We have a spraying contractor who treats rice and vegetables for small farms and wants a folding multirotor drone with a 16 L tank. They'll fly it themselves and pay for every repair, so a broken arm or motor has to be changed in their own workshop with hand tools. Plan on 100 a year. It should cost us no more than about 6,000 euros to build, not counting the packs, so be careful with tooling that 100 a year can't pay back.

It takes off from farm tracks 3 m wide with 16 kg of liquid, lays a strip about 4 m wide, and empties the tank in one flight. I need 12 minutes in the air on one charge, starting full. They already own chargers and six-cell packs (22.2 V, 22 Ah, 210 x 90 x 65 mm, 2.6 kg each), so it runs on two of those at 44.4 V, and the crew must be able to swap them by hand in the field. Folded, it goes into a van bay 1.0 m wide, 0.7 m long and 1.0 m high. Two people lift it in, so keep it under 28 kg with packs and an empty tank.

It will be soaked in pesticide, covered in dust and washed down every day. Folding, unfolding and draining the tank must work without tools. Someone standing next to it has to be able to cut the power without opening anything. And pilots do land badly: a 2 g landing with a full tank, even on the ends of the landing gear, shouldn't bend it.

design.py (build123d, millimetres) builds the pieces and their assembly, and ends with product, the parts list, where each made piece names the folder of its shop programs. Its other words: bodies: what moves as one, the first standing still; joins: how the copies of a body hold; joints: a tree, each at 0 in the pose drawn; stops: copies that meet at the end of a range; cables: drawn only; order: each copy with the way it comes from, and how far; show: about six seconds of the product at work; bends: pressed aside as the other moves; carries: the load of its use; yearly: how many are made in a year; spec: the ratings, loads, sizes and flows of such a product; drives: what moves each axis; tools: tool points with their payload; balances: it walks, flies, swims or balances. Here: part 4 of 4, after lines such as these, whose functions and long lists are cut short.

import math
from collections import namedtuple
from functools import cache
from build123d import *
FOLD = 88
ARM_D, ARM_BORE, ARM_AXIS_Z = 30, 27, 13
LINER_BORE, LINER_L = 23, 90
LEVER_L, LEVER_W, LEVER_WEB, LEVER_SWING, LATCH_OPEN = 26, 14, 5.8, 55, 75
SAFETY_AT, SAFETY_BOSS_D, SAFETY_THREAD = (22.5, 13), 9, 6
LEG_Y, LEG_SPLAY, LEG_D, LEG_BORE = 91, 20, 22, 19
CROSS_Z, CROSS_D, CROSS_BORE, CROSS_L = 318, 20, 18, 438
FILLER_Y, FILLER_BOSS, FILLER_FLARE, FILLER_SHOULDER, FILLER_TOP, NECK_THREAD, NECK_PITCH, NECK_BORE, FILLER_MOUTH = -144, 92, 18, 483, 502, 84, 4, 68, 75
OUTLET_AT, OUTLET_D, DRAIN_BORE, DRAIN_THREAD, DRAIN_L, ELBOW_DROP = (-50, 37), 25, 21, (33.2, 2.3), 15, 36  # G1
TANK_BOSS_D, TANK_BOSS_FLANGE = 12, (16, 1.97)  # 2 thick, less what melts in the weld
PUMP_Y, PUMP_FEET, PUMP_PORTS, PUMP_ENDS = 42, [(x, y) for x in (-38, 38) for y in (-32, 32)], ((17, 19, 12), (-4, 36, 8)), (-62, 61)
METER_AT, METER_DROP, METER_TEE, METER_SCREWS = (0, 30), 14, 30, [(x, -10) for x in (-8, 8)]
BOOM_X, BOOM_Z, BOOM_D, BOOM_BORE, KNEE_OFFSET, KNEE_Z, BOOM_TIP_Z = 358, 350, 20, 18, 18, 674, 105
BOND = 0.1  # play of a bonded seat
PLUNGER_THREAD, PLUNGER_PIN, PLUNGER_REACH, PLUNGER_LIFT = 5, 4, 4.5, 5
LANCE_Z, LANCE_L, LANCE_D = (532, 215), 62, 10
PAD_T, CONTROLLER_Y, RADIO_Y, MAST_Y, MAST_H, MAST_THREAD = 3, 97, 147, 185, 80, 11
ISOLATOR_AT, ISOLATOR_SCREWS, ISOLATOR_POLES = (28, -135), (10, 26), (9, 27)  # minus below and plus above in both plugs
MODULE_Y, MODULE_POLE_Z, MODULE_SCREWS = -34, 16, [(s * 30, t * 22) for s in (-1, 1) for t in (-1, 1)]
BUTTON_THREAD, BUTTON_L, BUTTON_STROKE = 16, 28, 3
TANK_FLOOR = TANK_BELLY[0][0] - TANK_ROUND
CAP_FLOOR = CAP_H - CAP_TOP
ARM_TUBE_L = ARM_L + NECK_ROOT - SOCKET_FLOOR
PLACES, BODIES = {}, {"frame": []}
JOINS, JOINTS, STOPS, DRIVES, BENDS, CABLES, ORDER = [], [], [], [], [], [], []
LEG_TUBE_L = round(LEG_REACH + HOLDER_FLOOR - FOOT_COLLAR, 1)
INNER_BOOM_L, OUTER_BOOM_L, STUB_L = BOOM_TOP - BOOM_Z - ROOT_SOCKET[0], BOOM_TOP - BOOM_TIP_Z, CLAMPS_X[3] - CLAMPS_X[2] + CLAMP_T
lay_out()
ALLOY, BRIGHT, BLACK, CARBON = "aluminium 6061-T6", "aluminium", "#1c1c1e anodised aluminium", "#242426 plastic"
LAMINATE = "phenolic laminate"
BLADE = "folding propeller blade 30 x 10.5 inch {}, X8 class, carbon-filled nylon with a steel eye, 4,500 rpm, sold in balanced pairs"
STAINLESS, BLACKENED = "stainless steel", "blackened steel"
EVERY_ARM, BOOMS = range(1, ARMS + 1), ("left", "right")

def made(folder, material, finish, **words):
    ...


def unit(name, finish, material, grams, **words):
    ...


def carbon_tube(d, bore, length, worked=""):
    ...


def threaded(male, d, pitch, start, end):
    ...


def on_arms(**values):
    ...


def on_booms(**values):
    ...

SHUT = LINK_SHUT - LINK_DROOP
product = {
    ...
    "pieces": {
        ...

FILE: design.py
        "Filler cap": made("filler_cap", "PP", "black plastic", threads=[threaded(False, NECK_THREAD, NECK_PITCH, (0, 0, 0), (0, 0, CAP_FLOOR - 1.5 * NECK_PITCH))]),
        "Cap gasket": made("cap_gasket", "rubber FKM", "black rubber"),
        "Tank clamp": made("tank_clamp", ALLOY, BRIGHT),
        "Tray hanger": made("tray_hanger", ALLOY, BRIGHT),
        "Pump tray": made("pump_tray", LAMINATE, CARBON),
        "Boom horn": made("boom_horn", ALLOY, BLACK),
        "Boom root right": made("boom_root_right", ALLOY, BLACK),
        "Boom root left": made("boom_root_left", ALLOY, BLACK),
        "Knee base": made("knee_base", ALLOY, BRIGHT),
        "Knee leaf": made("knee_leaf", "aluminium 7075-T6", BRIGHT),
        "Lance clamp": made("lance_clamp", ALLOY, BRIGHT),
        "Lance head": made("lance_head", ALLOY, BRIGHT),
        "Boom clip": made("boom_clip", "ASA", "dark grey plastic", flexible=True),
        "Power board": made("power_board", "FR4", "green"),
        "Arm tube": carbon_tube(ARM_D, ARM_BORE, ARM_TUBE_L, ", drilled"),
        "Arm liner": carbon_tube(ARM_BORE - BOND, LINER_BORE, LINER_L, ", ground and drilled"),
        "Leg tube": carbon_tube(LEG_D, LEG_BORE, LEG_TUBE_L),
        "Cross tube": carbon_tube(CROSS_D, CROSS_BORE, CROSS_L),
        "Outrigger stub": carbon_tube(CROSS_D, CROSS_BORE, STUB_L),
        "Inner boom tube": carbon_tube(BOOM_D, BOOM_BORE, INNER_BOOM_L),
        "Outer boom tube": carbon_tube(BOOM_D, BOOM_BORE, OUTER_BOOM_L),
        "Lance tube": carbon_tube(LANCE_D, LANCE_D - 2, LANCE_L),
        "Front marker sleeve": unit("heat-shrink sleeve 25 mm, red", "#f0281e plastic", "PVC", 7),
        "Rear marker tape": unit("self-adhesive reflective tape 35 mm, green", "#40c838 plastic", "PVC", 4),
        "Wire grommet": unit("membrane grommet 18 / 14 for 6 mm wall", "black rubber", "rubber EPDM", 1.5),
        "Edge trim": unit("rubber edge trim for 3 mm plate, cut to length", "black rubber", "rubber EPDM", 2),
        "Fold buffer": unit("self-adhesive polyurethane buffer pad 13 x 28 x 12, 90 Shore A", "black rubber", "rubber PU", 5),
        "Canopy seal": unit("self-adhesive closed-cell foam tape 6 x 2, cut to length", "black foam", "foam", 3),
        "Breather": unit("duckbill breather valve for a 6 mm hole", "black rubber", "rubber FKM", 0.5),
        "Grommet": unit("membrane grommet 14 / 10 for 3 mm plate", "black rubber", "rubber EPDM", 1),
        "Stator": unit("frameless outrunner motor 8120, 100 rpm/V, 48 V, 34 A rated, 3 kW peak", "copper", "electrical steel M270-35A", 420),
        "Magnet ring": unit("frameless outrunner motor 8120, 100 rpm/V, 48 V, 34 A rated, 3 kW peak", "nickel", "NdFeB", 58),
        "Phase plug": unit("three-pole motor plug with 4 mm bullets, 100 A", "black plastic", "PA6", 9),
        "Bearing outer ring": {"bought": "BEARING 6901"},
        "Bearing inner ring": {"bought": "BEARING 6901"},
        "Speed controller": unit("sensorless speed controller 80 A 52 V, potted, with phase sockets and short-circuit cut-off", "black plastic", "epoxy", 90),
        "Lamp": unit("position lamp module, three LEDs, 12 V 1 W", "white plastic", "PC", 3),
        "Blade CCW": unit(BLADE.format("CCW"), "#2a2a2c plastic", "carbon-filled PA6", 66),
        "Blade CW": unit(BLADE.format("CW"), "#2a2a2c plastic", "carbon-filled PA6", 66),
        "Shaft washer": unit("DIN 9021 washer M5", "stainless steel", "stainless steel 304", 1.5),
        "Preload washer": unit("bearing preload wave washer 12.2 x 15.8 x 0.2, free height 1.3, 50 N as fitted", STAINLESS, "stainless spring steel 301", 0.2, flexible=True),
        "Blade shim": unit("PTFE thrust washer 8 x 24 x 0.5", "white plastic", "PTFE", 0.4),
        "Root shim": unit("PTFE thrust washer 6 x 20 x 1", "white plastic", "PTFE", 0.6),
        "Wave washer M8": unit("wave washer 8.4 x 16 x 0.4, two waves, free height 1.2, 100 N as fitted", STAINLESS, "stainless spring steel 301", 0.5, flexible=True),
        "Wave washer M4": {"bought": "DIN137 M4"},
        "Nylon washer M4": {"bought": "NYLON M4"},
        "Nylon washer M6": {"bought": "NYLON M6"},
        "Camera": unit("FPV camera 12 V 3 W with video output, saddle and cable tie", "black plastic", "ABS", 95),
        "Antenna": unit("whip antenna 2.4 GHz, M6 bulkhead", "black plastic", "TPU", 22, threads=[threaded(True, 6, 1, (0, 0, 0), (0, 0, 12))]),
        "Cable tie": unit("cable tie 3.6 mm", "black plastic", "PA6", 0.4, flexible=True),
        "Tank boss": unit("spin-weld boss with a blind stainless insert M5", "#e8e8e0 plastic", "HDPE", 3, threads=[threaded(False, 5, 0.8, (0, 0, TANK_BOSS_FLANGE[1]), (0, 0, -10))]),
        "Drain neck": unit("spin-weld tank fitting G1 male", "#e8e8e0 plastic", "HDPE", 9, threads=[threaded(True, *DRAIN_THREAD, (0, 0, -3), (0, 0, -DRAIN_L))]),
        "Strainer": unit("suction strainer 50 mesh with G1 hand nut, FKM gasket, shut-off cock and swivel elbow for 12 mm hose", "black plastic", "PP", 28, threads=[threaded(False, *DRAIN_THREAD, (0, 0, -5), (0, 0, -DRAIN_L))]),
        "Pump": unit("brushless diaphragm pump 48 V 60 W, 5 L/min, 3.5 bar, IP67, with controller and push-in ports", "black plastic", "PA6", 388, threads=[threaded(False, 4, 0.7, (*p, 0), (*p, 8)) for p in PUMP_FEET]),
        "Flowmeter": unit("pulse flowmeter 0.2 to 6 L/min, 12 V, NPN output, with push-in tee", "black plastic", "PA6", 45, threads=[threaded(False, 3, 0.5, (*p, 0), (*p, -7.5)) for p in METER_SCREWS]),
        "Tie mount": unit("self-adhesive cable tie mount 25 x 25 with tie", "light grey plastic", "PA6", 2),
        "Hose clip": unit("twin pipe clip 20 / 10 mm with clamp screw", "black plastic", "PA6", 3),
        "Hose coupler": unit("push-in straight coupler 10 mm", "white plastic", "acetal (POM)", 5),
        "Hose tee": unit("push-in tee 10 mm", "white plastic", "acetal (POM)", 10),
        "Nozzle": unit("flat-fan nozzle 110-015 with anti-drip valve, on a clip for 10 mm tube", "white plastic", "acetal (POM)", 12),
        "Plunger body": unit("index plunger M8x0.75, pin 4, spring loaded", "stainless steel", "stainless steel 303", 4, threads=[threaded(True, 8, 0.75, (0, 0, 0), (0, 0, -PLUNGER_THREAD))]),
        "Plunger knob": unit("index plunger M8x0.75, pin 4, spring loaded", "black plastic", "stainless steel 303", 4),
        "Safety pin body": unit("index plunger M6, pin 4, spring loaded, with rest position", "stainless steel", "stainless steel 303", 1.5, threads=[threaded(True, SAFETY_THREAD, 1, (0, 0, 0), (0, 0, -PLUNGER_THREAD))]),
        "Safety pin": unit("index plunger M6, pin 4, spring loaded, with rest position", "stainless steel", "stainless steel 303", 3),
        "Thumb screw M4x16": unit("knob screw M4x16 with locking patch", "black plastic", "stainless steel 304", 5, threads=[threaded(True, 4, 0.7, (0, 0, 0), (0, 0, -16))]),
        "Thumb screw M4x55": unit("knob screw M4x55 with locking patch", "black plastic", "stainless steel 304", 8, threads=[threaded(True, 4, 0.7, (0, 0, 0), (0, 0, -55))]),
        "Insert M4": {"bought": "INSERT M4x8"},
        "Battery": unit("lithium-polymer pack 6S 22.2 V 22 Ah 25 C, with 450 A fuse, protection and thermistor", "dark grey plastic", "PVC", 2600),
        "Battery strap": unit("hook-and-loop battery strap 20 x 400", "black fabric", "fabric", 9, flexible=True),
        "Battery plug": unit("two-pole anti-spark plug and screw-down socket QS12, 250 A, 500 A peak", "red plastic", "PA6", 80, threads=[threaded(False, 3, 0.5, (0, y, 0), (0, y, 6.5)) for y in ISOLATOR_SCREWS]),
        "Power module": unit("power module 60 V 250 A, 500 A peak: solid-state main switch with pre-charge and three stop inputs, Hall current sensor, 5.3 V 5 A supply", BLACK, "aluminium 6061-T6", 170, threads=[threaded(False, 3, 0.5, (*p, 0), (*p, 6.5)) for p in MODULE_SCREWS]),
        "Stop switch": unit("emergency stop switch 16 mm, latching, normally closed, IP65", "yellow plastic", "PA6", 12, threads=[threaded(True, BUTTON_THREAD, 1, (0, 0, 0), (0, 0, -14))]),
        "Stop button": unit("emergency stop switch 16 mm, latching, normally closed, IP65", "red plastic", "PA6", 7),
        "Stop switch nut": unit("ring nut M16x1", "black plastic", "PA6", 1, threads=[threaded(False, BUTTON_THREAD, 1, (0, 0, 0), (0, 0, 4))]),
        "Drive socket": unit("single-pole board socket for a 5.5 mm bullet, keyed, 100 A", "yellow plastic", "brass C360", 4),
        "Drive plug": unit("single-pole shrouded bullet plug 5.5 mm, keyed, 100 A", "yellow plastic", "brass C360", 4),
        "Flight controller": unit("flight controller 5 V 5 W with two supply inputs, gyroscopes, accelerometers and barometer", "dark grey plastic", "aluminium 6061-T6", 75),
        "Damping pad": unit("self-adhesive damping foam 3 mm", "grey foam", "foam", 2),
        "Radio": unit("radio link 2.4 GHz for control, telemetry and video, with a kill output, 5 V 4 W", "black plastic", "ABS", 40),
        "Stop receiver": unit("radio stop 868 MHz: receiver 5 V 0.5 W, whose output latches on a stop command only, with its hand-held sender", "dark grey plastic", "ABS", 30),
        "Satellite receiver": unit("GNSS receiver and compass on a mast, 5 V 1 W", "white plastic", "ABS", 60, threads=[threaded(False, 4, 0.7, (0, 0, 0), (0, 0, MAST_THREAD))]),
        "Board spacer": unit("nylon spacer M3 x 6", "white plastic", "PA6", 0.2),
        "Set screw M4x8": {"bought": "ISO4026 M4x8", "finish": BLACKENED},
        "Nut M6": {"bought": "ISO4032 M6", "finish": STAINLESS},
        "Lock nut M3": {"bought": "ISO10511 M3"},
        "Lock nut M6": {"bought": "ISO7040 M6"},
        "Dowel 2.5x8": unit("hardened dowel pin ISO 8734 2.5 m6 x 8", STAINLESS, "stainless steel 420", 0.3),
        "Dowel 3x14": unit("hardened dowel pin ISO 8734 3 m6 x 14", STAINLESS, "stainless steel 420", 0.8),
        "Dowel 3x16": unit("hardened dowel pin ISO 8734 3 m6 x 16", STAINLESS, "stainless steel 420", 0.9),
        "Dowel 4x20": unit("hardened dowel pin ISO 8734 4 m6 x 20", STAINLESS, "stainless steel 420", 2.0),
        "Dowel 5x10": unit("hardened dowel pin ISO 8734 5 m6 x 10", STAINLESS, "stainless steel 420", 1.5),
        "Dowel 5x40": unit("hardened dowel pin ISO 8734 5 m6 x 40", STAINLESS, "stainless steel 420", 6.1),
        "Button screw M3x8": {"bought": "ISO7380 M3x8", "finish": BLACKENED},
        "Button screw M3x14": {"bought": "ISO7380 M3x14", "finish": BLACKENED},
        "Button screw M3x35": {"bought": "ISO7380 M3x35", "finish": BLACKENED},
        "Button screw M4x8": {"bought": "ISO7380 M4x8", "finish": BLACKENED},
        "Button screw M4x16": {"bought": "ISO7380 M4x16", "finish": BLACKENED},
        "Button screw M5x10": {"bought": "ISO7380 M5x10", "finish": BLACKENED},
        "Button screw M5x14": {"bought": "ISO7380 M5x14", "finish": BLACKENED},
        "Screw M2.5x8": {"bought": "ISO4762 M2.5x8", "finish": STAINLESS},
        "Screw M3x12": {"bought": "ISO4762 M3x12", "finish": STAINLESS},
        "Screw M3x14": {"bought": "ISO4762 M3x14", "finish": BLACKENED},
        "Screw M3x16": {"bought": "ISO4762 M3x16", "finish": STAINLESS},
        "Screw M3x25": {"bought": "ISO4762 M3x25", "finish": BLACKENED},
        "Screw M3x40": {"bought": "ISO4762 M3x40", "finish": STAINLESS},
        "Screw M4x12": {"bought": "ISO4762 M4x12", "finish": STAINLESS},
        "Screw M4x16": {"bought": "ISO4762 M4x16", "finish": STAINLESS},
        "Screw M4x25": {"bought": "ISO4762 M4x25", "finish": STAINLESS},
        "Screw M5x16": {"bought": "ISO4762 M5x16", "finish": BLACKENED},
        "Screw M6x40": {"bought": "ISO4762 M6x40", "finish": STAINLESS},
    },
    "bodies": BODIES,
    "joins": JOINS,
    "joints": JOINTS,
    "stops": STOPS,
    "bends": BENDS,
    "drives": DRIVES,
    "tools": [{"on": "Tank-1", "at": [0, 20, 395], "payload_kg": 16}],
    "balances": True,
    "carries": [{"on": ["Tank-1"], "newtons": 160}],
    # 44.4 V, 110 A hovering with a full tank, 405 A with all motors at their peak: two 6S packs with 450 A fuses (9 mm leads), each on its anti-spark plug,
    #   in series through the power module's main switch and current sensor to the power board.
    #   Both plugs are wired alike, minus below and plus above, so any pack fits either side; the series link crosses between the sockets.
    #   The stop button in the rear rail (3 mm cable), the radio's kill line (2 mm) and the receiver of the hand-held stop (3 mm, which also
    #   brings it 5 V from ahead of the switch) each open the main switch, without the flight controller.
    #   Each time it closes, the switch first charges the capacitors of board and speed controllers through its pre-charge resistor.
    #   Motors 1 to 6: 68 A peak, each by its phase plug from its 80 A speed controller, fed from two 100 A plugs by 5 mm leads through hinge and arm.
    #   Pump: 1.4 A through a 3 A fuse, with its speed signal, by a 4 mm cable through the right grommet.
    # 5 V, 2 A, for the avionics alone, twice over: from the power module ahead of its switch, with the current and voltage signals (4 mm cable),
    #   and from a converter with its own fuse on the board (4 mm harness). The flight controller passes it on to radio and satellite receiver (3 mm each).
    # 12 V, 0.8 A, from a second converter with its own fuse, and a resettable fuse for each lead that leaves the bay: camera (3 mm, left grommet),
    #   flowmeter (3 mm, right grommet), and each arm's lamp, in the 2.5 mm cable that brings the speed controller its signal.
    #   The flowmeter's pulses reach the flight controller at 5 V, through a diode and a pull-up on the board.
    # Each kind of lead has a plug of its own on the board: pump JST VH 3, flowmeter PH 3, camera XH 4, arm signals XH 3, video XH 2, flight controller XH 11.
    # The camera's video comes back in its cable, and goes from the board to the radio by 2 mm coaxial cable, as the radio does to its two antennas.
    # The motors are sensorless, and there are no brakes.
    "cables": CABLES,
    "order": ORDER,
    "show": [
        {"move": {**on_arms(latch=LATCH_OPEN, lever=35, safety_pin=PLUNGER_LIFT), **on_booms(knee_lock=PLUNGER_LIFT, root_lock=PLUNGER_LIFT)}, "seconds": 0.4},
        {"move": on_booms(knee=180), "seconds": 0.8},
        {"move": {**on_arms(fold=FOLD), **on_booms(knee_lock=0)}, "seconds": 1.2},  # the arms go up before the booms come down
        {"move": {**on_arms(latch=SHUT + 17, safety_pin=0), **on_booms(root=90)}, "seconds": 0.7},
        {"move": {**on_arms(latch=SHUT + 11.5, lever=26.5), **on_booms(root_lock=0, inner_lance=90, outer_lance=90)}, "seconds": 0.4},
        {"move": {**on_arms(latch=SHUT, lever=0), **{f"blade {n}{c}": 90 for n in EVERY_ARM for c in "ab"}}, "seconds": 0.6},
        {"move": on_arms(rotor=1800), "seconds": 2.5, "steady": True},
    ],
    "spec": {"grams": 23700,  # an estimate: with batteries, tank empty
             "volts": 44.4, "run_hours": 0.2,
             "loads": [{"joint": "fold 1", "newton_metres": 80}],  # a rotor's full thrust
             "flows": [{"of": "water", "bar": 0.03, "in": [0, FILLER_Y, FILLER_SHOULDER], "out": [OUTLET_AT[0], OUTLET_AT[1] - 20, TANK_FLOOR - 12], "bore": 7}]},
}
